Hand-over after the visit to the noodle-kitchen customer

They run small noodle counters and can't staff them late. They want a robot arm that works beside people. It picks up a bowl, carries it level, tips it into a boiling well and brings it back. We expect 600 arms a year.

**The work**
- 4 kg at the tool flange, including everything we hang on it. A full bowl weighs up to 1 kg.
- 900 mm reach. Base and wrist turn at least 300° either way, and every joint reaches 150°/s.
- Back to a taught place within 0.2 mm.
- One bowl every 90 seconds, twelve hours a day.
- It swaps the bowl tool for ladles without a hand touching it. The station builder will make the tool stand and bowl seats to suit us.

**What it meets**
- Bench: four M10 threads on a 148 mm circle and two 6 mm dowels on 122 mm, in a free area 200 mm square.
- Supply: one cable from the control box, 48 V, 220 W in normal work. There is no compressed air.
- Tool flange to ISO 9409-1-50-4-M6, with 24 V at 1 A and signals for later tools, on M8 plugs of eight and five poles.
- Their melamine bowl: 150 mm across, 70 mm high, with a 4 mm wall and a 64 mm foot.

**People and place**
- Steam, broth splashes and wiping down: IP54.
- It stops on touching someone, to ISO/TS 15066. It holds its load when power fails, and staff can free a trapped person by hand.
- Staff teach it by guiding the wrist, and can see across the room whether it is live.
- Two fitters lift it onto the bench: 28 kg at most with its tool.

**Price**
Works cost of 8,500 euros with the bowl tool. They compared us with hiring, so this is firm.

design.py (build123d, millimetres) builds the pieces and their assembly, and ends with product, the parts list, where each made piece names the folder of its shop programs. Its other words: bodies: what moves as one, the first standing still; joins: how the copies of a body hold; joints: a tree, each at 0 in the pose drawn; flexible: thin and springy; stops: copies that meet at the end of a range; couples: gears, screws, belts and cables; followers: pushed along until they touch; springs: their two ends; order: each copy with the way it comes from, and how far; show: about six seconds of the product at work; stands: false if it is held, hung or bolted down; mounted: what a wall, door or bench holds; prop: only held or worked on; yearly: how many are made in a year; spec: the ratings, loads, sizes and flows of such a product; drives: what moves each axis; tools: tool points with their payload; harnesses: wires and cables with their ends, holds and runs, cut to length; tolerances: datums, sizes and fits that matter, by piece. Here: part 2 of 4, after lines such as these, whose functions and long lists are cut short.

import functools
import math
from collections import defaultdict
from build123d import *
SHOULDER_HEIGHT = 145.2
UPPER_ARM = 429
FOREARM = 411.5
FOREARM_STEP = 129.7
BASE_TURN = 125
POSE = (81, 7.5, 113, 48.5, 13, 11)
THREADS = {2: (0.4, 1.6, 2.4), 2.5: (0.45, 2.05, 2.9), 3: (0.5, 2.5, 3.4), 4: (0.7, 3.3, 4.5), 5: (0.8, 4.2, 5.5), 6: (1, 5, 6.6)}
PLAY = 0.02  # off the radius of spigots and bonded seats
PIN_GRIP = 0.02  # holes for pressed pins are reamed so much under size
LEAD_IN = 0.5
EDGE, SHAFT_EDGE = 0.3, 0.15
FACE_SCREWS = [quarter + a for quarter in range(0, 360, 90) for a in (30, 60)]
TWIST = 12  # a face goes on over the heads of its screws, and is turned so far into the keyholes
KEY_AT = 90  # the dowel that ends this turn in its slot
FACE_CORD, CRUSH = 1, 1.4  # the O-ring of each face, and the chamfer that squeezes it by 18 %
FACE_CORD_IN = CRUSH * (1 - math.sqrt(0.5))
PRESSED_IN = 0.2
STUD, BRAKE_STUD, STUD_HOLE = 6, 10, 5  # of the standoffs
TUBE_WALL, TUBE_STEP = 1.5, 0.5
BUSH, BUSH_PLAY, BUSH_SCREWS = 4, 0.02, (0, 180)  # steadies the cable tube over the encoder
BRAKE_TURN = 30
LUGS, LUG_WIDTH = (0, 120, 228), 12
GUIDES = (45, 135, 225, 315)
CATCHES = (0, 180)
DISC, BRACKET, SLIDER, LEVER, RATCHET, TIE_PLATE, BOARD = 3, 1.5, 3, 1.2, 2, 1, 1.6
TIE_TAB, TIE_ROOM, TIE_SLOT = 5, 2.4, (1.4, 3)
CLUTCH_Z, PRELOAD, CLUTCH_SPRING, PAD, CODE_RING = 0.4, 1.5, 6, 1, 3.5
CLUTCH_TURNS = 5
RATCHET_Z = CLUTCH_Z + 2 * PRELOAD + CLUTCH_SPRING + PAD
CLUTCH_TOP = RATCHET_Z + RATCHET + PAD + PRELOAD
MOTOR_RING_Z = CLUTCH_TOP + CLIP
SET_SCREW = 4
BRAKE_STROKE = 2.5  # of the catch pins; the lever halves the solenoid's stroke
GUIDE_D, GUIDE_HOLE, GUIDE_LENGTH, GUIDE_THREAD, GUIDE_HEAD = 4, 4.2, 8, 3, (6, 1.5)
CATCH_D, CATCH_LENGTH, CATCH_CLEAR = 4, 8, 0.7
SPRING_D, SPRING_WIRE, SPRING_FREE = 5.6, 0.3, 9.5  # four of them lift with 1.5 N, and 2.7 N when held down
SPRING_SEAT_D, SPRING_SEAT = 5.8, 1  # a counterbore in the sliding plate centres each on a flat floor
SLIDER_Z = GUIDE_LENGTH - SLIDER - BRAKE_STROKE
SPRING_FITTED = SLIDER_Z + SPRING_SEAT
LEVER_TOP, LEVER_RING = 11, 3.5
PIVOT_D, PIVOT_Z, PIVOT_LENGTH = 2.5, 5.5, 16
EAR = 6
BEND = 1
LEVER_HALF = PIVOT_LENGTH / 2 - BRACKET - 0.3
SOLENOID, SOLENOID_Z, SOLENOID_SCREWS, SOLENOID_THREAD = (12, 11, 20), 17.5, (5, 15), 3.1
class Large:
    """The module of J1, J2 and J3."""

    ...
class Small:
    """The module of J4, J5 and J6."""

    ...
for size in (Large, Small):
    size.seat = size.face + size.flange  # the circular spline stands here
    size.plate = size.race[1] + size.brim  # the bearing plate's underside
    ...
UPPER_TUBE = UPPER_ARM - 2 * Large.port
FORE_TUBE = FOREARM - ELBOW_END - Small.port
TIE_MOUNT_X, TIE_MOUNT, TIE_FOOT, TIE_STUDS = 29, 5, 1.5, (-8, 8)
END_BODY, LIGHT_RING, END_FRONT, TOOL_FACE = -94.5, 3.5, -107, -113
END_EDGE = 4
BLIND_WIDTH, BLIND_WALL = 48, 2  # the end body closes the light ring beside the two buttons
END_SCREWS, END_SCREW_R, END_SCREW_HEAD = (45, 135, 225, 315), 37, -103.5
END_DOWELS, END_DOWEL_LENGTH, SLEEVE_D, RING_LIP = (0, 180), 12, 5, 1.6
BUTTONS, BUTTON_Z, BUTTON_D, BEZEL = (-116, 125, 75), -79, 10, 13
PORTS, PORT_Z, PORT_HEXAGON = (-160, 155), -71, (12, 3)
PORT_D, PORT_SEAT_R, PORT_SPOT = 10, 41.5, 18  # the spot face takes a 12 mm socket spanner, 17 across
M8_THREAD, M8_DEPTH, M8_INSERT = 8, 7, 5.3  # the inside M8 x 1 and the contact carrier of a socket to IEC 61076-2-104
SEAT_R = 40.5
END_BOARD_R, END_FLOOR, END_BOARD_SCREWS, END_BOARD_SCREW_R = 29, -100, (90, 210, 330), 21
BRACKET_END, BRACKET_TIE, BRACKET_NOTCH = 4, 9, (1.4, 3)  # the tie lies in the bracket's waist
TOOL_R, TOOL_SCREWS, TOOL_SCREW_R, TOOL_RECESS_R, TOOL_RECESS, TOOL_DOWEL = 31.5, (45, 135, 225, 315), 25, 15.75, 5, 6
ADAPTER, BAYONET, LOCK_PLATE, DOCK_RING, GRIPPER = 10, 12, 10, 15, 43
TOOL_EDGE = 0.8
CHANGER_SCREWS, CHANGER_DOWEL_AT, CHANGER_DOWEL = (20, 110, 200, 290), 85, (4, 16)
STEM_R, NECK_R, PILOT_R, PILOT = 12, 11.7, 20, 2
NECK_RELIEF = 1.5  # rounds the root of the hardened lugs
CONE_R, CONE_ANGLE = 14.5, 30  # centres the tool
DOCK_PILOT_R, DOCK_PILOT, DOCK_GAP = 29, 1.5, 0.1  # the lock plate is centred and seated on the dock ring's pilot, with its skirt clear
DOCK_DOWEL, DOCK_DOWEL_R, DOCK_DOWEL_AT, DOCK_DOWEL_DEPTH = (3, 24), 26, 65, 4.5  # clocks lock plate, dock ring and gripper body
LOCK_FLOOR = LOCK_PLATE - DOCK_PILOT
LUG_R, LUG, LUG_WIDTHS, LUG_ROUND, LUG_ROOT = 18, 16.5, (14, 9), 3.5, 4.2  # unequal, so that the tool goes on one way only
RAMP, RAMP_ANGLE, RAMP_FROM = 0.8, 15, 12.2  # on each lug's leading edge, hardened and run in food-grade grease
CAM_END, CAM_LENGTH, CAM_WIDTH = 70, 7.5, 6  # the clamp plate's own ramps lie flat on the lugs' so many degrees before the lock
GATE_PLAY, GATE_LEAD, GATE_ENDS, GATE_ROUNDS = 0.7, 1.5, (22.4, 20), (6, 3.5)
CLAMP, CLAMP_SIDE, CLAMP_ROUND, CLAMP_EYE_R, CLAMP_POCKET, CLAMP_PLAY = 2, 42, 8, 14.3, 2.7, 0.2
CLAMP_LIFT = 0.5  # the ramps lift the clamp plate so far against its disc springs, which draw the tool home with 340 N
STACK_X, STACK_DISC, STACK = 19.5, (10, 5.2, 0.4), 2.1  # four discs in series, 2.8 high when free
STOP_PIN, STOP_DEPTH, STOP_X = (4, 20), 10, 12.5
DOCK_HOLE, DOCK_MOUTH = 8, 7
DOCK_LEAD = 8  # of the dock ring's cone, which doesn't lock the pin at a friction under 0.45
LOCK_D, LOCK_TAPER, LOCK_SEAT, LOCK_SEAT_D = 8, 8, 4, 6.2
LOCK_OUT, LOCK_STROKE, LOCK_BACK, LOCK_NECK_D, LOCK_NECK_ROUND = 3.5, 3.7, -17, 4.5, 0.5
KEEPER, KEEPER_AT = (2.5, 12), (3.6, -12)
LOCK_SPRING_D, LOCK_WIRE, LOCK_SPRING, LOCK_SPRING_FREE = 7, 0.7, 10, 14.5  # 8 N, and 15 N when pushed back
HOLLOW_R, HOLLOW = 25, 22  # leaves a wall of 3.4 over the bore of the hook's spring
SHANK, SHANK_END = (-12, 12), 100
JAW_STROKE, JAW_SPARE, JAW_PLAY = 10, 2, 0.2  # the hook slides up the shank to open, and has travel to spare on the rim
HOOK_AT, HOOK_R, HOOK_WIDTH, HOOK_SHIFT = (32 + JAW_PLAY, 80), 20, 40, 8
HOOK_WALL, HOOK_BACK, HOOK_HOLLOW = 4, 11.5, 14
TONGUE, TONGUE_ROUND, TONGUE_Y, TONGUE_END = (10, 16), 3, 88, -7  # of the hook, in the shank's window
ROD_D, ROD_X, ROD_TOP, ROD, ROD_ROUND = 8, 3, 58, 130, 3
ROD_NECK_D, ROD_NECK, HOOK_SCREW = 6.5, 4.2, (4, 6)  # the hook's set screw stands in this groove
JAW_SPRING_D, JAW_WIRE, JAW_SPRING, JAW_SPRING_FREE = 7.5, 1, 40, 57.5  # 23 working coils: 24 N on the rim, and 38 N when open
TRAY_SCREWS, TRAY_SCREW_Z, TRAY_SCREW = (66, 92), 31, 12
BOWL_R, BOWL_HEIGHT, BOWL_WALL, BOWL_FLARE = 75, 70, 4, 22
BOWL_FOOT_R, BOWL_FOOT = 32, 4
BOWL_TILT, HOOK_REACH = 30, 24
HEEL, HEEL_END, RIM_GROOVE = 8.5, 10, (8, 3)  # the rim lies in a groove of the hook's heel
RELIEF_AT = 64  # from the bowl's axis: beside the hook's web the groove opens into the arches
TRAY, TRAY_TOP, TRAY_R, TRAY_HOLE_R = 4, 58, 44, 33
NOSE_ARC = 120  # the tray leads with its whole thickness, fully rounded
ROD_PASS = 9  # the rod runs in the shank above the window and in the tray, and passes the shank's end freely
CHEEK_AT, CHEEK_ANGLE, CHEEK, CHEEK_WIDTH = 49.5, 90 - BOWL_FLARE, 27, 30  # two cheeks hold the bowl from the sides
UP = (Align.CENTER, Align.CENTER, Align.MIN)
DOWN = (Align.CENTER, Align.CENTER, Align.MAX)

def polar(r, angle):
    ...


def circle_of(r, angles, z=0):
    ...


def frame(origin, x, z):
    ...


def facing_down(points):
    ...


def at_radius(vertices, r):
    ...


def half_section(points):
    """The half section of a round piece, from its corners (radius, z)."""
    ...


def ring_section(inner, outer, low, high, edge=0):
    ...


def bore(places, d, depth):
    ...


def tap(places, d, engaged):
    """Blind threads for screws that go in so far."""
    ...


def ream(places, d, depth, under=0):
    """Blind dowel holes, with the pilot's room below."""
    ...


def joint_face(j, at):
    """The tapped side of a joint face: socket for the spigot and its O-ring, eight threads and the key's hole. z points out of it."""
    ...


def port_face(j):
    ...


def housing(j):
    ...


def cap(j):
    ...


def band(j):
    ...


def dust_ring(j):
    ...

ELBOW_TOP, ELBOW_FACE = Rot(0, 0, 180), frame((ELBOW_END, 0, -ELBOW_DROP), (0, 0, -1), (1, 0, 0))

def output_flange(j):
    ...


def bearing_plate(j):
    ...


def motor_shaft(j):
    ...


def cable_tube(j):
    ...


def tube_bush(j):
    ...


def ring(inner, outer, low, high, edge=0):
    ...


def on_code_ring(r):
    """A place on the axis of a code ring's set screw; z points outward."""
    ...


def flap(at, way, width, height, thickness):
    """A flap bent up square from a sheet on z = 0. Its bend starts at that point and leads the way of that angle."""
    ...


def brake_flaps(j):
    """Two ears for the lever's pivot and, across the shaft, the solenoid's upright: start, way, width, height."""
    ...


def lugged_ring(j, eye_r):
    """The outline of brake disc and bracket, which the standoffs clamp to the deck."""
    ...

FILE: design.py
def brake_web(j):
    (ear, *_), _, (upright, _, width, _) = brake_flaps(j)
    with BuildSketch() as web:
        add(lugged_ring(j, j.eye_r))
        Rectangle(2 * ear[0], j.lever_r + EAR / 2, align=(Align.CENTER, Align.MAX))
        Rectangle(width, upright[1], align=(Align.CENTER, Align.MIN))
        Circle(j.guide_r + 3, mode=Mode.SUBTRACT)
    return web.sketch


def solenoid_holes(y, z=0):
    return [frame((0, y, z + height), (1, 0, 0), (0, 1, 0)) for height in SOLENOID_SCREWS]


def pivot_end(j, z):
    return frame((PIVOT_LENGTH / 2, -j.lever_r, z), (0, 1, 0), (1, 0, 0))


def brake_bracket(j):
    with BuildPart() as piece:
        extrude(brake_web(j), BRACKET)
        add([flap(*f, BRACKET) for f in brake_flaps(j)])
        bore([pivot_end(j, PIVOT_Z)], PIVOT_D - PIN_GRIP, PIVOT_LENGTH)
        bore(solenoid_holes(j.room_r, SOLENOID_Z), THREADS[2][2], 10)
    return piece.part


def lever_flaps(j):
    """Two ears and two toes, with the lever lying on its back."""
    ears = [((side * (LEVER_HALF - LEVER - BEND), -j.lever_r), 90 - side * 90, EAR, LEVER_TOP - PIVOT_Z + EAR / 2) for side in (1, -1)]
    return ears + [((side * j.toe_r, 0), 90 - side * 90, 3, LEVER_TOP - SLIDER_Z - SLIDER) for side in (1, -1)]


def lever_web(j):
    """A ring round the ratchet, with the pivot at one end and the tail for the solenoid at the other."""
    (ear, *_), _, (toe, _, width, _), _ = lever_flaps(j)
    with BuildSketch() as web:
        rim = Circle(toe[0] - 0.2)
        Rectangle(2 * toe[0], width)
        Rectangle(2 * ear[0], j.lever_r + EAR / 2, align=(Align.CENTER, Align.MAX))
        Rectangle(EAR, j.lever_r + EAR / 2, align=(Align.CENTER, Align.MIN))
        Circle(rim.radius - LEVER_RING, mode=Mode.SUBTRACT)
    return web.sketch


def brake_lever(j):
    with BuildPart() as piece:
        extrude(lever_web(j), LEVER)
        add([flap(*f, LEVER) for f in lever_flaps(j)])
        bore([pivot_end(j, LEVER_TOP - PIVOT_Z)], PIVOT_D + 0.1, PIVOT_LENGTH)
    return piece.part


def brake_disc(j):
    with BuildPart() as piece:
        extrude(lugged_ring(j, j.eye_r), DISC)
        bore(circle_of(j.guide_r, GUIDES, DISC), GUIDE_THREAD, DISC)
    return piece.part


def preload_plate(j):
    """The shaft's flats drive it."""
    with BuildSketch() as eye:
        Circle(j.tail_r + 0.1)
        Rectangle(j.flats + 0.2, 2 * j.r, mode=Mode.INTERSECT)
    with BuildPart() as piece:
        with BuildSketch():
            Circle(j.clutch_r)
            add(eye.sketch, mode=Mode.SUBTRACT)
        extrude(amount=PRELOAD)
    return piece.part


def clutch_spring(j):
    """One flat wire, wound so that the troughs of each turn stand on the crests of the turn below."""
    waves, strip = j.clutch_spring[:2]
    halves, pitch = round(2 * waves), (CLUTCH_SPRING + PRESSED_IN) / CLUTCH_TURNS
    peaks = [k // halves * pitch + k % 2 * (pitch - strip - 2 * PLAY) for k in range(halves * CLUTCH_TURNS)]
    line = [((k + t) * 180 / waves, a + (b - a) * math.sin(t * math.pi / 2) ** 2) for k, (a, b) in enumerate(zip(peaks, peaks[1:])) for t in (0, 0.25, 0.5, 0.75)]
    return Solid.make_loft([(Rot(0, 0, angle) * ring_section(j.tail_r + 0.3, j.clutch_r - 0.2, z, z + strip)).outer_wire() for angle, z in line])


def friction_pad(j):
    return ring(j.tail_r + 0.15, j.clutch_r, 0, PAD)


def slider_outline(j):
    """A ring with an ear under each of the lever's toes."""
    with BuildSketch() as outline:
        Circle(j.slider_r)
        RectangleRounded(2 * (j.toe_r + 2.5), EAR + 2, 1)
        Circle(j.eye_r, mode=Mode.SUBTRACT)
    return outline.sketch


def sliding_plate(j):
    with BuildPart() as piece:
        extrude(slider_outline(j), SLIDER)
        bore(circle_of(j.guide_r, GUIDES, SLIDER), GUIDE_HOLE, SLIDER)
        bore(facing_down(circle_of(j.guide_r, GUIDES)), SPRING_SEAT_D, SPRING_SEAT)
        bore(circle_of(j.guide_r, CATCHES, SLIDER), CATCH_D - PIN_GRIP, SLIDER)
    return piece.part


def ratchet(j):
    """Only this light star is stopped dead by the catch pins; the rotor slips on between the pads."""
    with BuildPart() as piece:
        with BuildSketch() as star:
            hub = Circle(j.clutch_r + 0.5)
            with PolarLocations(j.guide_r - 1.75, len(GUIDES), GUIDES[0]):
                Trapezoid(7.5, 7.5, 75, rotation=-90)
            fillet(at_radius(star.vertices(), hub.radius), 0.8)
            Circle(j.tail_r + 0.1, mode=Mode.SUBTRACT)
        extrude(amount=RATCHET)
    return piece.part


def make_brake_spring():
    return ring(SPRING_D / 2 - SPRING_WIRE, SPRING_D / 2, 0, SPRING_FITTED)


def make_solenoid():
    wide, deep, high = SOLENOID
    with BuildPart() as piece:
        Box(wide, deep, high, align=UP)
        with Locations((0, -0.75, 1.5)):
            Box(wide, deep - 3.5, high - 3, align=UP, mode=Mode.SUBTRACT)
        Cylinder(deep / 2 - 0.8, high, align=UP)
        bore([(0, 0, high)], 4.1, high - 1.5)
        bore([(0, 0, high)], 2.1, high)
        bore(solenoid_holes(deep / 2), 2, SOLENOID_THREAD)
    return piece.part


def make_plunger():
    tip = LEVER_TOP - SOLENOID_Z
    with BuildPart() as piece:
        revolve(half_section([(0, tip), (1, tip, 0.7), (1, 1.5), (2, 1.5), (2, SOLENOID[2] + 3, EDGE), (0, SOLENOID[2] + 3)]), Axis.Z)
        with Locations((0, 0, -2 * BRAKE_STROKE)):
            Cylinder(2, 0.6, align=DOWN)
    return piece.part


def board_outline(j, passing_r):
    """Round, with a hole for the cable tube and notches for wires, solenoid and cap posts."""
    x, low, high = j.notch
    with BuildSketch() as outline:
        Circle(j.board_r)
        Circle(passing_r + 1, mode=Mode.SUBTRACT)
        with Locations((x, low)):
            RectangleRounded(j.r, high - low, 2, align=Align.MIN, mode=Mode.SUBTRACT)
        with Locations(Rot(0, 0, BRAKE_TURN) * Pos(0, j.lever_r - SOLENOID[1] / 2 - 1)):
            RectangleRounded(SOLENOID[0] + 2, j.r, 1, align=(Align.CENTER, Align.MIN), mode=Mode.SUBTRACT)
        for post in circle_of(j.post_r, j.posts):
            SlotCenterPoint(Vector(post) * 1.2, post, 8, mode=Mode.SUBTRACT)
    return outline.sketch


def board_holes(j, z=0):
    return circle_of(j.lug_r, [BRAKE_TURN + a for a in LUGS], z)


def joint_board(j, passing_r):
    with BuildPart() as piece:
        extrude(board_outline(j, passing_r), BOARD)
        bore(facing_down(board_holes(j)), 2.7, BOARD)
    return piece.part


def tie_points(j):
    """Where the wires from the cable tube and from the side port are tied."""
    return (0, 0, TIE_PLATE + j.ties[0]), (j.window_x + 1, 4, TIE_PLATE + j.ties[1])


def tie_flaps(j):
    """An upright tab beside each bundle."""
    return [((x, y + TIE_ROOM + BEND + TIE_PLATE), -90, TIE_TAB, z + TIE_SLOT[1]) for x, y, z in tie_points(j)]


def tie_tabs(flaps):
    """Bends the tabs up, each with a slot for its cable tie."""
    add([flap(*f, TIE_PLATE) for f in flaps])
    with Locations(*[(*start, height - TIE_SLOT[1]) for start, *_, height in flaps]):
        Box(TIE_SLOT[0], 2 * TIE_TAB, TIE_SLOT[1], mode=Mode.SUBTRACT)


def tie_web(j):
    (middle, *_), (side, *_) = tie_flaps(j)
    with BuildSketch() as web:
        Circle(j.tube_r + 5)
        for hole in board_holes(j):
            SlotCenterPoint(Vector(hole) / 2, hole, 5)
        with Locations(*board_holes(j)):
            Circle(3.5)
        Circle(j.tube_r - TUBE_STEP, mode=Mode.SUBTRACT)
        for start, length in ((middle, j.tube_r - 2), (side, 3)):
            with Locations(start):
                Rectangle(TIE_TAB, length, align=(Align.CENTER, Align.MIN))
        tip, root = Vector(side) + Vector(0, 3), Vector(board_holes(j)[0])
        SlotCenterPoint((tip + root) / 2, tip, TIE_TAB)
        with Locations(*board_holes(j)):
            Circle(THREADS[2.5][2] / 2, mode=Mode.SUBTRACT)
        with Locations(*circle_of(j.bush_screw_r, BUSH_SCREWS)):
            Circle(THREADS[2][2] / 2, mode=Mode.SUBTRACT)
    return web.sketch


def tie_plate(j):
    with BuildPart() as piece:
        extrude(tie_web(j), TIE_PLATE)
        tie_tabs(tie_flaps(j))
    return piece.part


def make_tie_mount():
    with BuildPart() as piece:
        with BuildSketch():
            SlotCenterPoint((0, 0), (0, TIE_STUDS[1]), 9)
        extrude(amount=TIE_FOOT)
        Box(9, 5, TIE_MOUNT, align=UP)
        with Locations((0, 0, TIE_FOOT)):
            Box(5, 5, 2, align=UP, mode=Mode.SUBTRACT)
        bore([(0, y, TIE_FOOT) for y in TIE_STUDS], THREADS[3][2], TIE_FOOT)
    return piece.part


# ---------------------------------------------------------------- end module


def on_end_body(angles, r, z):
    """Spot faces on the end body; z points outward."""
    return [Rot(0, 0, a) * frame((r, 0, z), (0, 0, 1), (1, 0, 0)) for a in angles]


BUTTON_SEATS, PORT_SEATS = on_end_body(BUTTONS, SEAT_R, BUTTON_Z), on_end_body(PORTS, PORT_SEAT_R, PORT_Z)
END_THREAD = 16 - (END_BODY - END_SCREW_HEAD)
END_BACK = END_BODY - LIGHT_RING
BLIND_END = END_BACK + 0.1
END_DOWEL_DEPTH, TOOL_THREAD = 4.5, 7


def blind(play=0):
    """The tab of the end body that interrupts the light ring."""
    with BuildSketch(Plane.XY.offset(END_BODY)) as tab:
        Circle(Small.r + play)
        Circle(Small.r - BLIND_WALL - play, mode=Mode.SUBTRACT)
        Rectangle(BLIND_WIDTH + 2 * play, 2 * Small.r, align=(Align.CENTER, Align.MIN), mode=Mode.INTERSECT)
    return tab.sketch


def make_end_body():
    with BuildPart() as piece:
        revolve(half_section([(Small.spigot_r, END_BODY), (Small.r, END_BODY), (Small.r, Small.face, EDGE), (Small.spigot_r, Small.face)]), Axis.Z)
        extrude(blind(), END_BODY - BLIND_END, dir=(0, 0, -1))
        joint_face(Small, Pos(0, 0, Small.face))
        with Locations((0, 0, END_BODY)):
            Cone(Small.spigot_r + CRUSH, Small.spigot_r, CRUSH, align=UP, mode=Mode.SUBTRACT)
        tap(facing_down(circle_of(END_SCREW_R, END_SCREWS, END_BODY)), 3, END_THREAD)
        ream(facing_down(circle_of(END_SCREW_R, END_DOWELS, END_BODY)), Small.dowel, END_DOWEL_DEPTH, PIN_GRIP)
        for seats, d, spot in ((BUTTON_SEATS, BUTTON_D, BEZEL + 1), (PORT_SEATS, PORT_D, PORT_SPOT)):
            bore(seats, d, SEAT_R - Small.spigot_r + 2)
            bore([at * Rot(180, 0, 0) for at in seats], spot, Small.r - SEAT_R)
    return piece.part


def light_ring_section():
    """Each of its two lips carries an O-ring."""
    lip, lean, high, low = Small.spigot_r - 0.05, 0.05, END_BODY + RING_LIP, END_BACK - RING_LIP
    return [(Small.r, END_BODY), (lip, END_BODY), (lip - lean, high), (lip - 1.5, high), (lip - 1.7, low), (lip - lean, low), (lip, END_BACK), (Small.r - lean, END_BACK)]


def make_light_ring():
    with BuildPart() as piece:
        revolve(half_section(light_ring_section()), Axis.Z)
        loft([blind(0.15), Pos(0, 0, -LIGHT_RING) * blind(0.2)], mode=Mode.SUBTRACT)
        with Locations(*circle_of(END_SCREW_R, END_SCREWS, END_BODY)):
            Cone(SLEEVE_D / 2 + 0.16, SLEEVE_D / 2 + 0.1, LIGHT_RING, align=DOWN, mode=Mode.SUBTRACT)
        bore(circle_of(END_SCREW_R, END_DOWELS, END_BODY), Small.dowel + 0.4, LIGHT_RING)
    return piece.part


def tool_flange_back():
    """Recess for the light ring's lip and the board's spacers."""
    return [(Small.spigot_r, END_BACK, CRUSH), (Small.spigot_r, END_FLOOR), (0, END_FLOOR)]


def make_tool_flange():
    with BuildPart() as piece:
        revolve(half_section([(0, TOOL_FACE + TOOL_RECESS), (TOOL_RECESS_R, TOOL_FACE + TOOL_RECESS), (TOOL_RECESS_R, TOOL_FACE, LEAD_IN), (TOOL_R, TOOL_FACE, LEAD_IN),
                         (TOOL_R, END_FRONT), (Small.r, END_FRONT), (Small.r, END_BACK, EDGE), *tool_flange_back()]), Axis.Z)
        fillet([e for e in piece.edges().filter_by(GeomType.CIRCLE) if abs(e.radius - Small.r) + abs(e.arc_center.Z - END_FRONT) < 0.01], END_EDGE)
        tap(facing_down(circle_of(TOOL_SCREW_R, TOOL_SCREWS, TOOL_FACE)), 6, TOOL_THREAD)
        ream(facing_down([(TOOL_SCREW_R, 0, TOOL_FACE)]), TOOL_DOWEL, 6)
        bore(circle_of(END_SCREW_R, END_SCREWS, END_BACK), THREADS[3][2], END_BACK - END_FRONT)
        bore(circle_of(END_SCREW_R, END_SCREWS, END_SCREW_HEAD), 6, END_BACK - END_FRONT)
        tap(circle_of(END_BOARD_SCREW_R, END_BOARD_SCREWS, END_FLOOR), 2.5, STUD)
        ream(circle_of(END_SCREW_R, END_DOWELS, END_BACK), Small.dowel, END_DOWEL_DEPTH, -PIN_GRIP)
    return piece.part


def make_end_board():
    with BuildPart() as piece:
        Cylinder(END_BOARD_R, BOARD, align=UP)
        bore(circle_of(END_BOARD_SCREW_R, END_BOARD_SCREWS, BOARD), 2.7, BOARD)
    return piece.part


def make_tie_bracket():
    with BuildPart() as piece:
        with BuildSketch():
            with Locations((0, BRACKET_END)):
                Rectangle(TIE_TAB, END_BOARD_SCREW_R - BRACKET_END, align=(Align.CENTER, Align.MIN))
            with Locations((0, END_BOARD_SCREW_R)):
                Circle(3.5)
                Circle(THREADS[2.5][2] / 2, mode=Mode.SUBTRACT)
            with Locations(*[(side * TIE_TAB / 2, BRACKET_TIE) for side in (-1, 1)]):
                Rectangle(*BRACKET_NOTCH, mode=Mode.SUBTRACT)
        extrude(amount=TIE_PLATE)
    return piece.part


PANEL_DEPTH = 10  # of buttons and tool sockets behind their seats


def make_button():
    with BuildPart() as piece:
        revolve(half_section([(0, -PANEL_DEPTH), (BUTTON_D / 2, -PANEL_DEPTH), (BUTTON_D / 2, 0), (BEZEL / 2, 0), (BEZEL / 2, 2, 0.7), (4, 2), (4, 1), (3.5, 1), (3.5, 2.4, LEAD_IN), (0, 2.4)]), Axis.Z)
    return piece.part


def tool_socket(pins):
    """The cable's coupling screw goes into the thread round the contact carrier, whose groove keys the plug."""
    flats, height = PORT_HEXAGON
    with BuildPart() as piece:
        Cylinder(PORT_D / 2, PANEL_DEPTH, align=DOWN)
        extrude(hexagon(flats), height)
        revolve(ring_section(M8_INSERT / 2, M8_THREAD / 2, height - M8_DEPTH, height), Axis.Z, mode=Mode.SUBTRACT)
        bore([(0, 0, height), *circle_of(1.7, [360 * (k + 0.5) / (pins - 1) for k in range(pins - 1)], height)], 0.8, M8_DEPTH - 1)
        bore([(M8_INSERT / 2, 0, height)], 1, M8_DEPTH - 1)
    return piece.part


def panel_socket(d, depth, collar, height, pins):
    with BuildPart() as piece:
        Cylinder(d / 2, depth, align=DOWN)
        with BuildSketch():
            RegularPolygon(collar / 2, 6)
        extrude(amount=d / 5)
        Cylinder(d / 2, height, align=UP)
        bore([(0, 0, height)], d - 2, height - 0.5)
        bore(circle_of(d / 4, [360 * k / pins for k in range(pins)], 0.5), d / 10, 3)
    return piece.part


# ---------------------------------------------------------------- tool changer and bowl hook
# Each disc has its origin in the face toward the wrist.


def adapter_section():
    return [(0, PILOT + 1), (TOOL_RECESS_R - PLAY, PILOT + 1, LEAD_IN), (TOOL_RECESS_R - PLAY, 0), (TOOL_R, 0, TOOL_EDGE), (TOOL_R, -ADAPTER, TOOL_EDGE), (STEM_R, -ADAPTER, LEAD_IN),
            (STEM_R, PILOT + 1 - ADAPTER), (0, PILOT + 1 - ADAPTER)]


ADAPTER_HEAD, BAYONET_HEAD, LOCK_HEAD = -3, -7.5, -4.5  # screw seats


def make_adapter():
    with BuildPart() as piece:
        revolve(half_section(adapter_section()), Axis.Z)
        bore(circle_of(TOOL_SCREW_R, TOOL_SCREWS), THREADS[6][2], ADAPTER)
        bore(circle_of(TOOL_SCREW_R, TOOL_SCREWS, ADAPTER_HEAD), 10.5, ADAPTER)
        bore([(TOOL_SCREW_R, 0, 0)], TOOL_DOWEL - PIN_GRIP, ADAPTER)
        bore(circle_of(TOOL_SCREW_R, CHANGER_SCREWS), 4, ADAPTER)
        bore(circle_of(TOOL_SCREW_R, [CHANGER_DOWEL_AT]), CHANGER_DOWEL[0] - PIN_GRIP, ADAPTER)
    return piece.part


CONE = (CONE_R - NECK_R) / math.tan(math.radians(CONE_ANGLE))
LUG_TOP = CLAMP_LIFT - BAYONET - LOCK_FLOOR
LOCK_PIN_AT = frame((-LUG_R, 0, -BAYONET - LOCK_PLATE - DOCK_RING / 2), (0, 0, 1), (-1, 0, 0))
KEEPER_END = (-LUG_R - KEEPER_AT[1], KEEPER_AT[0], LUG_TOP - LUG)
LOCK_BORE = LOCK_SPRING - LOCK_BACK - 1
STACK_SEAT = CLAMP_LIFT + CLAMP + STACK  # the depth of the disc springs' pockets


def bayonet_section():
    return [(0, PILOT), (STEM_R - PLAY, PILOT, LEAD_IN), (STEM_R - PLAY, 0), (TOOL_R, 0, TOOL_EDGE), (TOOL_R, -BAYONET, TOOL_EDGE), (CONE_R, -BAYONET), (NECK_R, -BAYONET - CONE),
            (NECK_R, LUG_TOP), (0, LUG_TOP)]


def lug_outline():
    """The bayonet's head: the wide lug toward -x, the narrow one toward +x."""
    with BuildSketch() as head:
        for width, side in zip(LUG_WIDTHS, (Align.MAX, Align.MIN)):
            Rectangle(TOOL_R, width, align=(side, Align.CENTER))
        Circle(LUG_R, mode=Mode.INTERSECT)
        Circle(STEM_R)
        fillet(at_radius(head.vertices(), LUG_R), LUG_ROUND)
        fillet(at_radius(head.vertices(), STEM_R), LUG_ROOT)
    return head.sketch


def lug_ramps():
    """The leading edge of each lug's clamping face: x runs down the ramp, y away from it, z out along the lug."""
    return [Rot(0, 0, turn) * frame((RAMP_FROM, width / 2, LUG_TOP - RAMP), (0, 1, 0), (1, 0, 0)) * Rot(0, 0, -RAMP_ANGLE) for width, turn in zip(LUG_WIDTHS, (180, 0))]

def make_bayonet():
    with BuildPart() as piece:
        extrude(Pos(0, 0, LUG_TOP) * lug_outline(), LUG, dir=(0, 0, -1))
        chamfer(piece.edges().group_by(Axis.Z)[0], GATE_LEAD)
        with Locations(*lug_ramps()):
            Box(10 * RAMP, 2 * RAMP, LUG_R - STEM_R, align=(Align.CENTER, Align.MIN, Align.MIN), mode=Mode.SUBTRACT)
        revolve(half_section(bayonet_section()), Axis.Z)
        with BuildSketch(Plane.XZ):
            with Locations((-NECK_R, LUG_TOP + NECK_RELIEF)):
                Circle(NECK_RELIEF)
                Rectangle(2 * NECK_RELIEF, 2 * NECK_RELIEF, align=(Align.MAX, Align.CENTER))
        revolve(axis=Axis.Z, mode=Mode.SUBTRACT)
        bore(circle_of(TOOL_SCREW_R, CHANGER_SCREWS), THREADS[4][2], BAYONET)
        bore(circle_of(TOOL_SCREW_R, CHANGER_SCREWS, BAYONET_HEAD), 7.5, BAYONET)
        bore(circle_of(TOOL_SCREW_R, [CHANGER_DOWEL_AT]), CHANGER_DOWEL[0] + PIN_GRIP, BAYONET)
        ream(facing_down([KEEPER_END]), *KEEPER, PIN_GRIP)
        ream([LOCK_PIN_AT], LOCK_D, LOCK_BORE)
    return piece.part


def on_taper(z):
    """A point of the cone that lock pin and seat share."""
    return LOCK_SEAT_D / 2 + (LOCK_SEAT - z) * math.tan(math.radians(LOCK_TAPER)), z


def lock_pin_section():
    """From the nose back. The keeper lies in the neck and ends the stroke both ways."""
    r, neck_r = LOCK_D / 2 - PLAY / 2, LOCK_NECK_D / 2
    root = LOCK_SEAT - (r - LOCK_SEAT_D / 2) / math.tan(math.radians(LOCK_TAPER))
    front, rear = KEEPER_AT[1] + KEEPER[0] / 2 + LOCK_STROKE, KEEPER_AT[1] - KEEPER[0] / 2 - EDGE
    return [(*on_taper(LOCK_OUT), LEAD_IN), (r, root), (r, front), (neck_r, front), (neck_r, rear), (r, rear), (r, LOCK_BACK, EDGE)]


def make_lock_pin():
    with BuildPart() as piece:
        revolve(half_section([(0, LOCK_OUT), *lock_pin_section(), (0, LOCK_BACK)]), Axis.Z)
        fillet(piece.edges().filter_by(GeomType.CIRCLE).group_by(SortBy.RADIUS)[0], LOCK_NECK_ROUND)
    return piece.part


def make_lock_spring():
    return ring(LOCK_SPRING_D / 2 - LOCK_WIRE, LOCK_SPRING_D / 2, 0, LOCK_SPRING)


def lock_plate_section():
    return [(0, 0), (TOOL_R, 0, TOOL_EDGE), (TOOL_R, -LOCK_PLATE, EDGE), (DOCK_PILOT_R, -LOCK_PLATE, EDGE), (DOCK_PILOT_R, -LOCK_FLOOR), (0, -LOCK_FLOOR)]


def dock_dowel(z):
    return circle_of(DOCK_DOWEL_R, [DOCK_DOWEL_AT], z)


def lock_gate(play=GATE_PLAY, eye_r=STEM_R + GATE_PLAY):
    """The bayonet's two lugs and its lock pin pass through here, and lock a quarter turn on."""
    with BuildSketch() as gate:
        Circle(eye_r)
        for width, end, radius, side in zip(LUG_WIDTHS, GATE_ENDS, GATE_ROUNDS, (Align.MIN, Align.MAX)):
            RectangleRounded(width + 2 * play, end, radius, align=(Align.CENTER, side))
        fillet(at_radius(gate.vertices(), eye_r), LUG_ROOT - play)
    return gate.sketch


def clamp_outline(play=0):
    with BuildSketch() as outline:
        RectangleRounded(CLAMP_SIDE + 2 * play, CLAMP_SIDE + 2 * play, CLAMP_ROUND + play, rotation=45)
    return outline.sketch


def make_lock_plate():
    with BuildPart() as piece:
        revolve(half_section(lock_plate_section()), Axis.Z)
        extrude(lock_gate(), LOCK_PLATE, dir=(0, 0, -1), mode=Mode.SUBTRACT)
        chamfer(piece.faces().sort_by(Axis.Z)[-1].inner_wires()[0].edges(), GATE_LEAD)
        Cone(NECK_R, CONE_R, CONE, align=DOWN, mode=Mode.SUBTRACT)
        extrude(Pos(0, 0, -LOCK_FLOOR) * clamp_outline(CLAMP_PLAY), CLAMP_POCKET, mode=Mode.SUBTRACT)
        bore(facing_down(circle_of(STACK_X, (0, 180), -LOCK_FLOOR)), STACK_DISC[0] + 0.2, STACK_SEAT)
        ream(facing_down(dock_dowel(-LOCK_FLOOR)), DOCK_DOWEL[0], DOCK_DOWEL_DEPTH, -PIN_GRIP)
        bore(circle_of(TOOL_SCREW_R, TOOL_SCREWS), THREADS[4][2], LOCK_PLATE)
        bore(circle_of(TOOL_SCREW_R, TOOL_SCREWS), 7.5, -LOCK_HEAD)
    return piece.part


def clamp_ramps():
    return [Rot(0, 0, -CAM_END) * Pos(0, 0, -LUG_TOP) * ramp for ramp in lug_ramps()]


def clamp_blank():
    with BuildSketch() as blank:
        add(clamp_outline())
        add(lock_gate(GATE_PLAY - CLAMP_PLAY, CLAMP_EYE_R), mode=Mode.SUBTRACT)
    return blank.sketch


def make_clamp_plate():
    """It lies on the dock ring while the tool is parked, and on the bayonet's lugs when it is locked."""
    with BuildPart() as piece:
        extrude(clamp_blank(), CLAMP)
        with Locations(*clamp_ramps()):
            Box(CAM_LENGTH, CLAMP, CAM_WIDTH, align=(Align.MAX, Align.MAX, Align.MIN), mode=Mode.SUBTRACT)
    return piece.part


def make_disc_springs():
    outer, inner, thick, pitch = STACK_DISC[0] / 2, STACK_DISC[1] / 2, STACK_DISC[2], (STACK + PRESSED_IN) / 2
    with BuildPart() as piece:
        for low in (0, pitch):
            middle, high = low + pitch / 2, low + pitch
            revolve(half_section([(outer - EDGE, low), (outer, low), (outer, low + thick), (inner + EDGE, middle), (outer, high - thick), (outer, high), (outer - EDGE, high),
                                  (inner, middle + thick), (inner, middle - thick)]), Axis.Z)
    return piece.part


def dock_ring_section():
    """Its wide lead-in pushes the lock pin back as the bayonet enters."""
    bore_r, end = LUG_R + 0.1, -DOCK_RING - PILOT
    return [(bore_r + LOCK_SEAT, DOCK_PILOT), (DOCK_PILOT_R - PLAY, DOCK_PILOT, EDGE), (DOCK_PILOT_R - PLAY, -DOCK_GAP), (TOOL_R, -DOCK_GAP, EDGE), (TOOL_R, -DOCK_RING, EDGE),
            (PILOT_R - PLAY, -DOCK_RING), (PILOT_R - PLAY, end, EDGE), (bore_r, end), (bore_r, DOCK_PILOT - DOCK_LEAD)]


DOCK_HOLE_AT = frame((-TOOL_R, 0, -DOCK_RING / 2), (0, 0, 1), (-1, 0, 0))  # the peg of the station's tool stand pushes the lock pin back and holds the tool while J6 twists


def make_dock_ring():
    with BuildPart() as piece:
        revolve(half_section(dock_ring_section()), Axis.Z)
        bore(circle_of(TOOL_SCREW_R, TOOL_SCREWS, DOCK_PILOT), THREADS[4][2], DOCK_RING + DOCK_PILOT)
        bore(dock_dowel(DOCK_PILOT), DOCK_DOWEL[0] - PIN_GRIP, DOCK_RING + DOCK_PILOT)
        bore([DOCK_HOLE_AT], DOCK_HOLE, DOCK_MOUTH)
        bore([DOCK_HOLE_AT], LOCK_SEAT_D, TOOL_R)
        with Locations(DOCK_HOLE_AT * Pos(0, 0, LUG_R + LOCK_SEAT - TOOL_R)):
            Cone(on_taper(-1)[0], LOCK_SEAT_D / 2, LOCK_SEAT + 1, align=DOWN, mode=Mode.SUBTRACT)
    return piece.part


def stop_pins(z):
    """In the gripper's head: the wide lug meets the first when locked, the second at the gate."""
    aside = (LUG_WIDTHS[0] + STOP_PIN[0]) / 2 + 0.05
    return [(aside, STOP_X, z), (-STOP_X, -aside, z)]


# The bowl stands in the tray by its foot, between two cheeks. The sprung hook takes its rim in a groove and presses it along its wall into the tray,
# so that it is held at any angle. The hook's rod stands out under the tray: when the arm lowers it onto the floor of a bowl seat,
# the hook opens, and the tray passes under the bowl without pushing it.
HOOK_Z = GRIPPER / 2 - HOOK_SHIFT
KNUCKLE = Pos(*HOOK_AT, HOOK_Z) * Rot(0, 0, BOWL_TILT)  # y runs down the bowl's axis
BOWL_X, RIM_Y = HOOK_R - HOOK_REACH + BOWL_R, HOOK_R + HEEL - RIM_GROOVE[1]
TRAY_Y = RIM_Y + BOWL_HEIGHT - BOWL_FOOT
GRIPPER_FLOOR = PILOT + 0.5
GRIPPER_THREAD = 30 - LOCK_PLATE - LOCK_HEAD - DOCK_RING
GRIPPER_DOWEL = circle_of(DOCK_DOWEL_R, [-90 - DOCK_DOWEL_AT])
TRAY_HOLE_X = BOWL_FOOT_R - TRAY_HOLE_R  # the foot bears on the hole's front edge
ROD_BORE = SHANK_END - ROD_TOP + JAW_SPRING


def from_knuckle(x, y):
    return tuple((KNUCKLE * Pos(x, y)).position)[:2]


def on_bowl_axis(y):
    return KNUCKLE * frame((BOWL_X, y, 0), (1, 0, 0), (0, -1, 0))


def at_shank(x, y):
    """Where the plane that lies y under the knuckle, square to the bowl's axis, crosses that x."""
    x0, y0 = from_knuckle(0, y)
    return x, y0 + (x - x0) * math.tan(math.radians(BOWL_TILT))


def gripper_outline():
    """Round head and hanging shank."""
    with BuildSketch() as outline:
        Circle(TOOL_R)
        Rectangle(SHANK[1] - SHANK[0], SHANK_END, align=(Align.CENTER, Align.MIN))
        fillet([v for v in outline.vertices() if 1 < v.Y < TOOL_R], 8)
    return outline.sketch


def from_behind(x, y, z):
    return frame((x, y, z), (0, 1, 0), (-1, 0, 0))


def tray_screws(x):
    return [from_behind(x, y, TRAY_SCREW_Z) for y in TRAY_SCREWS]


def on_rod(y):
    return frame((ROD_X, y, HOOK_Z), (1, 0, 0), (0, 1, 0))


def tongue_outline():
    with BuildSketch(from_behind(TONGUE_END, TONGUE_Y, HOOK_Z), mode=Mode.PRIVATE) as outline:
        RectangleRounded(*TONGUE, TONGUE_ROUND)
    return outline.sketch


def window_outline():
    """Its ends stop the hook's tongue."""
    with BuildSketch(from_behind(SHANK[0], TONGUE_Y + (JAW_SPARE - JAW_STROKE) / 2, HOOK_Z), mode=Mode.PRIVATE) as outline:
        RectangleRounded(TONGUE[0] + JAW_STROKE + JAW_SPARE, TONGUE[1] + 2 * JAW_PLAY, TONGUE_ROUND + JAW_PLAY)
    return outline.sketch


def make_gripper_body():
    with BuildPart() as piece:
        extrude(gripper_outline(), GRIPPER, dir=(0, 0, 1))
        bore([(0, 0, GRIPPER)], 2 * HOLLOW_R, HOLLOW)
        chamfer(piece.edges().group_by(Axis.Z)[-1], TOOL_EDGE)
        bore(facing_down([(0, 0, 0)]), 2 * PILOT_R, GRIPPER_FLOOR)
        Cone(PILOT_R + EDGE, PILOT_R, EDGE, align=UP, mode=Mode.SUBTRACT)
        ream(facing_down(stop_pins(GRIPPER_FLOOR)), STOP_PIN[0], STOP_DEPTH, PIN_GRIP)
        tap(facing_down(circle_of(TOOL_SCREW_R, TOOL_SCREWS)), 4, GRIPPER_THREAD)
        ream(facing_down(GRIPPER_DOWEL), DOCK_DOWEL[0], DOCK_DOWEL_DEPTH, -PIN_GRIP)
        extrude(window_outline(), SHANK[0] - SHANK[1], mode=Mode.SUBTRACT)
        bore([on_rod(SHANK_END)], ROD_D + JAW_PLAY, ROD_BORE)
        bore([on_rod(SHANK_END)], ROD_PASS, SHANK_END - TONGUE_Y)
        tap(tray_screws(SHANK[0]), 4, TRAY_SCREW - TRAY)
    return piece.part


def hook_outline():
    """A round knuckle that reaches over the rim, and the heel that bears on it."""
    x, y = HOOK_AT
    back, front, lip = (x - HOOK_R, y), from_knuckle(HOOK_R, 0), from_knuckle(HOOK_R, HOOK_R)
    with BuildSketch() as outline:
        with BuildLine():
            ThreePointArc(back, (x, y - HOOK_R), front)
            Polyline(front, lip, from_knuckle(HEEL_END, HOOK_R + HEEL), at_shank(back[0], HOOK_R + HEEL), back)
        make_face()
        fillet(outline.vertices().sort_by_distance(lip)[0], HOOK_WALL)
    return outline.sketch


def hook_hollow():
    """The arch under the hook, on each side of its middle web."""
    r, back = HOOK_R - HOOK_WALL, SHANK[1] + HOOK_BACK
    top, front = (back, HOOK_AT[1] - math.sqrt(r**2 - (HOOK_AT[0] - back) ** 2)), from_knuckle(r, 0)
    with BuildSketch() as hollow:
        with BuildLine():
            RadiusArc(top, front, -r)
            Polyline(front, (back, front[1] + (front[0] - back) / math.tan(math.radians(BOWL_TILT))), top)
        make_face()
        fillet(hollow.vertices().group_by(Axis.X)[0], 5.5)
    return hollow.sketch


def make_hook():
    with BuildPart() as piece:
        extrude(Pos(0, 0, HOOK_Z) * hook_outline(), HOOK_WIDTH / 2, both=True)
        chamfer(piece.edges().filter_by(Axis.Z, reverse=True), TOOL_EDGE)
        for side in (-1, 1):
            extrude(Pos(0, 0, HOOK_Z + side * HOOK_WIDTH / 2) * hook_hollow(), HOOK_HOLLOW, dir=(0, 0, -side), mode=Mode.SUBTRACT)
        add(on_bowl_axis(RIM_Y) * Rot(0, 0, 180) * ring(BOWL_R - RIM_GROOVE[0], BOWL_R, -HEEL, 0), mode=Mode.SUBTRACT)
        with Locations(*[on_bowl_axis(RIM_Y) * Pos(-RELIEF_AT, side * (HOOK_WIDTH - HOOK_HOLLOW) / 2) for side in (-1, 1)]):
            Box(RIM_GROOVE[0], HOOK_HOLLOW, HEEL, align=DOWN, mode=Mode.SUBTRACT)
        extrude(tongue_outline(), TONGUE_END - SHANK[1] - JAW_PLAY)
        bore([on_rod(TONGUE_Y + TONGUE[0] / 2)], ROD_D + 0.1, TONGUE[0])
        bore([from_behind(TONGUE_END, TONGUE_Y, HOOK_Z)], HOOK_SCREW[0], ROD_X - TONGUE_END)
    return piece.part


ROD_NECK_AT = [TONGUE_Y - ROD_TOP + side * ROD_NECK / 2 for side in (-1, 1)]


def make_jaw_rod():
    with BuildPart() as piece:
        revolve(half_section([(0, 0), (ROD_D / 2, 0, EDGE), (ROD_D / 2, ROD), (0, ROD)]), Axis.Z)
        fillet(piece.edges().group_by(Axis.Z)[-1], ROD_ROUND)
        revolve(ring_section(ROD_NECK_D / 2, ROD_D, *ROD_NECK_AT), Axis.Z, mode=Mode.SUBTRACT)
    return piece.part


def make_jaw_spring():
    return ring(JAW_SPRING_D / 2 - JAW_WIRE, JAW_SPRING_D / 2, 0, JAW_SPRING)


def bent_strip(plane, inner, outer):
    """The section of a bend in the tray, from the three corners of its inner and of its outer face."""
    with BuildSketch(plane) as section:
        with BuildLine():
            FilletPolyline(*inner, radius=TRAY)
            FilletPolyline(*outer, radius=2 * TRAY)
            for k in (0, 2):
                Line(inner[k], outer[k])
        make_face()
    return section.sketch


ROD_GUIDE = at_shank(ROD_X - ROD_D, TRAY_Y)[1], at_shank(ROD_X + ROD_D, TRAY_Y + TRAY)[1]  # along the rod, over and under the tray


def make_bowl_tray():
    seat = on_bowl_axis(TRAY_Y)
    strap = [[(x, TRAY_TOP), at_shank(x, y), from_knuckle(BOWL_X, y)] for x, y in ((SHANK[0], TRAY_Y), (SHANK[0] - TRAY, TRAY_Y + TRAY))]
    corner, setback = Vector(CHEEK_AT, 0), TRAY * math.tan(math.radians(CHEEK_ANGLE / 2))
    tip = corner + polar(CHEEK, CHEEK_ANGLE)
    cheek = [(0, 0), corner, tip], [(0, -TRAY), corner + (setback, -TRAY), tip + polar(TRAY, CHEEK_ANGLE - 90)]
    with BuildPart() as piece:
        extrude(bent_strip(Plane.XY, *strap), GRIPPER, dir=(0, 0, 1))
        for side in (-1, 1):
            extrude(bent_strip(Plane(seat * frame((0, 0, 0), (0, side, 0), (side, 0, 0))), *cheek), CHEEK_WIDTH / 2, both=True)
        with Locations(seat):
            Cylinder(TRAY_R, TRAY, align=DOWN)
        bore([seat * Pos(TRAY_HOLE_X, 0)], 2 * TRAY_HOLE_R, TRAY)
        bore([on_rod(ROD_GUIDE[1])], ROD_D + JAW_PLAY, ROD_GUIDE[1] - ROD_GUIDE[0])
        with BuildSketch(seat * Rot(0, 0, -NOSE_ARC / 2) * Pos(TRAY_R - TRAY / 2, 0, -TRAY / 2) * Rot(90, 0, 0)):
            Rectangle(TRAY, TRAY, align=(Align.MIN, Align.CENTER))
            Circle(TRAY / 2, mode=Mode.SUBTRACT)
        revolve(axis=Axis.Z.located(seat), revolution_arc=NOSE_ARC, mode=Mode.SUBTRACT)
        bore(tray_screws(SHANK[0] - TRAY), THREADS[4][2], TRAY)
    return piece.part


def make_bowl():
    """Origin in the middle of its rim."""
    along, across = Vector(*polar(1, -90 - BOWL_FLARE)), Vector(*polar(1, 180 - BOWL_FLARE))
    rim = Vector(BOWL_R, 0)
    knee, floor, land_r = rim + along * 42, BOWL_FOOT - BOWL_HEIGHT, BOWL_FOOT_R + 6
    with BuildPart() as piece:
        with BuildSketch(Plane.XZ):
            with BuildLine():
                Polyline(knee, rim, (BOWL_R + BOWL_WALL / across.X, 0), knee + across * BOWL_WALL)
                TangentArc(knee, (land_r, floor), tangent=along)
                TangentArc(knee + across * BOWL_WALL, (land_r - 2, floor + BOWL_WALL), tangent=along)
                Polyline((land_r, floor), (BOWL_FOOT_R, floor), (BOWL_FOOT_R, -BOWL_HEIGHT), (BOWL_FOOT_R - BOWL_WALL, -BOWL_HEIGHT), (BOWL_FOOT_R - BOWL_WALL, floor), (0, floor),
                         (0, floor + BOWL_WALL), (land_r - 2, floor + BOWL_WALL))
            make_face()
        revolve(axis=Axis.Z)
    return piece.part


# ---------------------------------------------------------------- standard parts

SOCKET_HEADS = {2: (3.8, 1.5), 2.5: (4.5, 2), 3: (5.5, 2.5), 4: (7, 3), 6: (10, 5)}  # ISO 4762: head, key
HEXAGON_HEADS = {3: (5.5, 2), 5: (8, 3.5)}  # ISO 4017: across flats, height


def shank(d, length):
    revolve(half_section([(0, -length), (d / 2, -length, 0.12 * d), (d / 2, 0), (0, 0)]), Axis.Z)


def hexagon(flats, z=0):
    return Face(Wire.make_polygon(circle_of(flats / math.sqrt(3), range(0, 360, 60), z)))


def cap_screw(d, length):
    head, key = SOCKET_HEADS[d]
    with BuildPart() as piece:
        shank(d, length)
        Cylinder(head / 2, d, align=UP)
        extrude(hexagon(key, d), -0.55 * d, mode=Mode.SUBTRACT)
    return piece.part


def joint_screw(j):
    """ISO 10644: a hexagon screw with a captive washer."""
    (flats, head), (washer_d, washer) = HEXAGON_HEADS[j.screw], j.screw_washer
    with BuildPart() as piece:
        shank(j.screw, j.screw_length - washer)
        Cylinder(washer_d / 2, washer, align=UP)
        extrude(hexagon(flats, washer), head)
    return piece.part


def set_screw(d, length, key):
    with BuildPart() as piece:
        shank(d, length)
        extrude(hexagon(key), -1.5, mode=Mode.SUBTRACT)
    return piece.part


def make_cover_stud():
    with BuildPart() as piece:
        revolve(half_section([(0, 0), (1.5, 0), (1.5, 8, 0.36), (0, 8)]), Axis.Z)
    return piece.part


def make_lock_nut():
    with BuildPart() as piece:
        extrude(hexagon(5.5), 2.4)
        revolve(half_section([(0, 2.4), (2.6, 2.4), (2.2, 4), (0, 4)]), Axis.Z)
        bore([(0, 0, 4)], 3, 4)
    return piece.part


def make_button_screw():
    with BuildPart() as piece:
        shank(3, 6)
        revolve(half_section([(0, 0), (2.85, 0), (2.85, 0.25), (2.6, 0.66), (1.2, 1.65), (0, 1.65)]), Axis.Z)
        extrude(hexagon(2, 1.65), -1, mode=Mode.SUBTRACT)
    return piece.part


def make_guide_pin():
    with BuildPart() as piece:
        shank(GUIDE_THREAD, DISC)
        Cylinder(GUIDE_D / 2, GUIDE_LENGTH, align=UP)
        with Locations((0, 0, GUIDE_LENGTH)):
            Cylinder(GUIDE_HEAD[0] / 2, GUIDE_HEAD[1], align=UP)
        extrude(hexagon(2, GUIDE_LENGTH + GUIDE_HEAD[1]), -1.2, mode=Mode.SUBTRACT)
    return piece.part


def dowel(d, length):
    with BuildPart() as piece:
        revolve(half_section([(0, 0), (d / 2, 0, d / 10), (d / 2, length, d / 10), (0, length)]), Axis.Z)
    return piece.part


def standoff(d, length, stud=STUD):
    with BuildPart() as piece:
        shank(d, stud)
        extrude(hexagon(d + 2), length)
        bore([(0, 0, length)], d, STUD_HOLE)
    return piece.part


# ---------------------------------------------------------------- one function a piece of the two modules


def make_large_housing():
    return housing(Large)


def make_small_housing():
    return housing(Small)


def make_large_cap():
    return cap(Large)


def make_small_cap():
    return cap(Small)


def make_large_band():
    return band(Large)


def make_small_band():
    return band(Small)


def make_large_dust_ring():
    return dust_ring(Large)


def make_small_dust_ring():
    return dust_ring(Small)


def make_large_output_flange():
    return output_flange(Large)


def make_small_output_flange():
    return output_flange(Small)


def make_large_bearing_plate():
    return bearing_plate(Large)


def make_small_bearing_plate():
    return bearing_plate(Small)


def make_large_motor_shaft():
    return motor_shaft(Large)


def make_small_motor_shaft():
    return motor_shaft(Small)


def make_large_cable_tube():
    return cable_tube(Large)


def make_small_cable_tube():
    return cable_tube(Small)


def make_large_tube_bush():
    return tube_bush(Large)


def make_small_tube_bush():
    return tube_bush(Small)


def make_large_brake_bracket():
    return brake_bracket(Large)


def make_small_brake_bracket():
    return brake_bracket(Small)


def make_large_preload_plate():
    return preload_plate(Large)


def make_small_preload_plate():
    return preload_plate(Small)


def make_large_brake_lever():
    return brake_lever(Large)


def make_small_brake_lever():
    return brake_lever(Small)


def make_large_brake_disc():
    return brake_disc(Large)


def make_small_brake_disc():
    return brake_disc(Small)


def make_large_friction_pad():
    return friction_pad(Large)


def make_small_friction_pad():
    return friction_pad(Small)


def make_large_sliding_plate():
    return sliding_plate(Large)


def make_small_sliding_plate():
    return sliding_plate(Small)


def make_large_ratchet():
    return ratchet(Large)


def make_small_ratchet():
    return ratchet(Small)


def make_large_tie_plate():
    return tie_plate(Large)


def make_small_tie_plate():
    return tie_plate(Small)


def make_large_sensor_board():
    return joint_board(Large, Large.sensor_eye_r)


def make_small_sensor_board():
    return joint_board(Small, Small.sensor_eye_r)


def make_large_drive_board():
    return joint_board(Large, Large.tube_r)


def make_small_drive_board():
    return joint_board(Small, Small.tube_r)


# ---------------------------------------------------------------- where everything stands


def next_joint(at, j):
    """The joint whose side port is screwed to the output at that place."""
    return at * frame((0, 0, j.face - j.port), (0, 0, 1), (1, 0, 0))


# CASE: the housing of each joint; OUTPUT: its output flange
BASE = Rot(0, 0, BASE_TURN)
OUTPUT_1 = BASE * Pos(0, 0, SHOULDER_HEIGHT)
CASE_1 = OUTPUT_1 * Rot(0, 0, 90 + POSE[0])
OUTPUT_2 = CASE_1 * port_face(Large) * Pos(0, 0, -Large.face)
CASE_2 = OUTPUT_2 * Rot(0, 0, -POSE[1])
CASE_3 = CASE_2 * Pos(UPPER_ARM, 0, 0) * Rot(0, 0, 180)
OUTPUT_3 = CASE_3 * Rot(0, 0, -POSE[2])
CASE_4 = OUTPUT_3 * ELBOW_TOP * frame((FOREARM, 0, -FOREARM_STEP), (-1, 0, 0), (0, 0, -1))
CASE_5 = next_joint(CASE_4 * Rot(0, 0, POSE[3]), Small)
CASE_6 = next_joint(CASE_5 * Rot(0, 0, POSE[4]), Small)
OUTPUT_4, OUTPUT_5 = (case * port_face(Small) * Pos(0, 0, -Small.face) for case in (CASE_5, CASE_6))
OUTPUT_6 = CASE_6 * Rot(0, 0, POSE[5])
UPPER = CASE_2 * port_face(Large) * Pos(0, 0, UPPER_TUBE / 2)
ELBOW = OUTPUT_3 * ELBOW_TOP * Pos(0, 0, Large.face)
FORE = ELBOW * ELBOW_FACE * Pos(0, 0, FORE_TUBE / 2)
CHANGER = OUTPUT_6 * Pos(0, 0, TOOL_FACE)
LOCK = CHANGER * Pos(0, 0, -ADAPTER - BAYONET)
HAND = LOCK * Pos(0, 0, -LOCK_PLATE - DOCK_RING) * Rot(0, 0, -90) * Rot(180, 0, 0)

LINKS = ["base", "shoulder", "upper arm", "forearm", "wrist 1", "wrist 2", "flange"]
# size, housing, output, the link of the housing, the link of the output
MODULES = [(Large, CASE_1, OUTPUT_1, "shoulder", "base"), (Large, CASE_2, OUTPUT_2, "upper arm", "shoulder"), (Large, CASE_3, OUTPUT_3, "upper arm", "forearm"),
           (Small, CASE_4, OUTPUT_4, "forearm", "wrist 1"), (Small, CASE_5, OUTPUT_5, "wrist 1", "wrist 2"), (Small, CASE_6, OUTPUT_6, "wrist 2", "flange")]

PLACES, BODIES = defaultdict(list), defaultdict(list, {link: [] for link in LINKS})
JOINS, AXES, INNER_JOINTS, STOPS, COUPLES, FOLLOWERS, SPRINGS, DRIVES, BRAKE_DRIVES, ORDER, CLOSING = ([] for _ in range(11))


def point(at, *p):
    return [round(v, 4) for v in (at * Pos(*p)).position]


def way(at, *v):
    return [round(c, 7) for c in (at * Pos(*v)).position - at.position]


def copies(name, body, at, *offsets):
    """Stands copies of a piece at a place, or at offsets from it, and gives their names."""
    names = []
    for offset in offsets or [Location()]:
        PLACES[name].append(at * (offset if isinstance(offset, Location) else Pos(offset)))
        names.append(f"{name}-{len(PLACES[name])}")
    BODIES[body] += names
    return names


def join(first, second, how):
    JOINS.extend([a, b, how] for a in first for b in second)


def step(names, at, travel, direction=(0, 0, 1)):
    """Puts copies on along that direction of a frame; a negative travel comes from the other side."""
    return {"put": names, "from": way(at, *(math.copysign(1, travel) * v for v in direction)), "travel": abs(travel)}


def wound(names):
    """A spiral retaining ring is wound into its groove, and a split ring sprung on."""
    return {"put": names, "in_place": "wound"}


def tucked(names):
    """An O-ring is folded, and opens into the groove of a bore."""
    return {"put": names, "in_place": "opened"}


def group(name, first, *steps):
    ORDER.append({"group": name, "steps": [{"put": first}, *steps]})
    return ["@" + name]


def ready_face(j, body, face, host):
    """The steps that give the tapped side of a joint face its key, its O-ring and its eight screws, which a straight driver runs in to half a turn short."""
    key = copies(f"{j.name} dowel", body, face, *circle_of(j.screw_r, [KEY_AT], -j.dowel_depth))
    screws = copies(f"{j.name} joint screw", body, face, *[Rot(0, 0, a) * Pos(j.screw_r, 0, j.flange) * Rot(0, 0, 90) for a in FACE_SCREWS])
    join(key, host, "press")
    return [step(key, face, 15), step(face_seal(j, body, face), face, 20), step(screws, face, 25)]


def hang(unit, face, side):
    """The step that closes a joint face: straight on over the heads, then a twist to the key. side: 1 if the unit has the keyholes, -1 if it has the screws."""
    return step(unit, face, 40 * side) | {"turn": {"at": point(face, 0, 0, 0), "axis": way(face, 0, 0, -side), "angle": TWIST}}


def face_seal(j, body, face):
    return copies(f"{j.name} face O-ring", body, face, (0, 0, -FACE_CORD_IN))


def build_brake(axis, j, case, link):
    """The brake stands released: the energised solenoid holds the catch pins below the ratchet."""
    at, n = case * Pos(0, 0, j.brake) * Rot(0, 0, BRAKE_TURN), j.name
    disc, bracket = copies(f"{n} brake disc", link, at, (0, 0, -DISC)), copies(f"{n} brake bracket", link, at)
    springs = copies("Brake spring", link, at, *circle_of(j.guide_r, GUIDES))
    guides = copies("Guide pin", link, at, *circle_of(j.guide_r, GUIDES))
    slider = copies(f"{n} sliding plate", f"{axis} catch", at, (0, 0, SLIDER_Z))
    catches = copies("Catch pin", f"{axis} catch", at, *circle_of(j.guide_r, CATCHES, RATCHET_Z - CATCH_CLEAR - CATCH_LENGTH))
    lever = copies(f"{n} brake lever", f"{axis} lever", at, Pos(0, 0, LEVER_TOP) * Rot(0, 180, 0))
    pivot = copies("Pivot pin", link, at, pivot_end(j, PIVOT_Z) * Pos(0, 0, -PIVOT_LENGTH))
    coil_at = at * Pos(0, j.lever_r, SOLENOID_Z)
    coil, plunger = copies("Solenoid", link, coil_at), copies("Plunger", f"{axis} plunger", coil_at)
    screws = copies("Solenoid screw", link, coil_at, *solenoid_holes(SOLENOID[1] / 2 + BRACKET))
    join(catches, slider, "press")
    join(pivot, bracket, "press")
    up, tilt = way(at, 0, 0, 1), math.degrees(BRAKE_STROKE / j.lever_r)
    INNER_JOINTS.extend([
        {"name": f"{axis} brake", "type": "slide", "on": link, "moves": f"{axis} plunger", "at": point(coil_at, 0, 0, 0), "axis": up, "range": [0, 2 * BRAKE_STROKE]},
        {"name": f"{axis} lever", "type": "hinge", "on": link, "moves": f"{axis} lever", "at": point(at, 0, -j.lever_r, PIVOT_Z), "axis": way(at, 1, 0, 0), "range": [0, tilt]},
        {"name": f"{axis} catch", "type": "slide", "on": link, "moves": f"{axis} catch", "at": point(at, 0, 0, SLIDER_Z), "axis": up, "range": [0, BRAKE_STROKE]}])
    FOLLOWERS.extend([{"joint": f"{axis} lever", "between": lever + plunger, "toward": 1}, {"joint": f"{axis} catch", "between": slider + lever, "toward": 1}])
    SPRINGS.extend({"copy": s, "from": [link, point(at, x, y, 0)], "to": [f"{axis} catch", point(at, x, y, SPRING_FITTED)]} for s, (x, y, _) in zip(springs, circle_of(j.guide_r, GUIDES)))
    BRAKE_DRIVES.append({"joint": f"{axis} brake", "by": coil + plunger, "rated": 2, "peak": 3, "speed": 100})  # it only pushes, and the springs bring it back
    catch = group(f"{axis} catch", slider, step(catches, at, 10))
    return group(f"{axis} brake", disc, step(bracket, at, 10), step(springs, at, 10), step(catch, at, 45), step(guides, at, 20), step(lever, at, 45),
                 step(pivot, at, 30, (1, 0, 0)), step(coil + plunger, at, 30), step(screws, at, 10, (0, 1, 0)))


def fit_code_ring(name, body, at, seat_r):
    """The steps that put a code ring on, and its set screw in."""
    place = on_code_ring(seat_r + SET_SCREW)
    return step(copies(name, body, at), at, 80), step(copies("Set screw", body, at * place), at * place, 20)


def build_clutch(axis, j, turned, spin):
    """The steps that stack the slip clutch on the motor shaft. Its top plate is pressed down while the retaining ring goes in."""
    at, n, star = turned * Pos(0, 0, j.brake), j.name, f"{axis} ratchet"
    heights = (("preload plate", CLUTCH_Z), ("clutch spring", CLUTCH_Z + PRELOAD), ("preload plate", RATCHET_Z - PAD - PRELOAD), ("friction pad", RATCHET_Z - PAD),
               ("ratchet", RATCHET_Z), ("friction pad", RATCHET_Z + RATCHET), ("preload plate", CLUTCH_TOP - PRELOAD))
    stack = [copies(f"{n} {name}", star if name == "ratchet" else spin, at, (0, 0, z)) for name, z in heights]
    INNER_JOINTS.append({"name": f"{axis} slip", "type": "hinge", "on": spin, "moves": star, "at": point(at, 0, 0, RATCHET_Z), "axis": way(at, 0, 0, 1), "holds_by": stack[3] + stack[4]})
    code, screw = fit_code_ring(f"{n} motor code ring", spin, at * Pos(0, 0, MOTOR_RING_Z), j.flats / 2)
    return [*[step(names, at, 80) for names in stack], wound(copies(f"{n} clutch retaining ring", spin, turned)), code, screw]
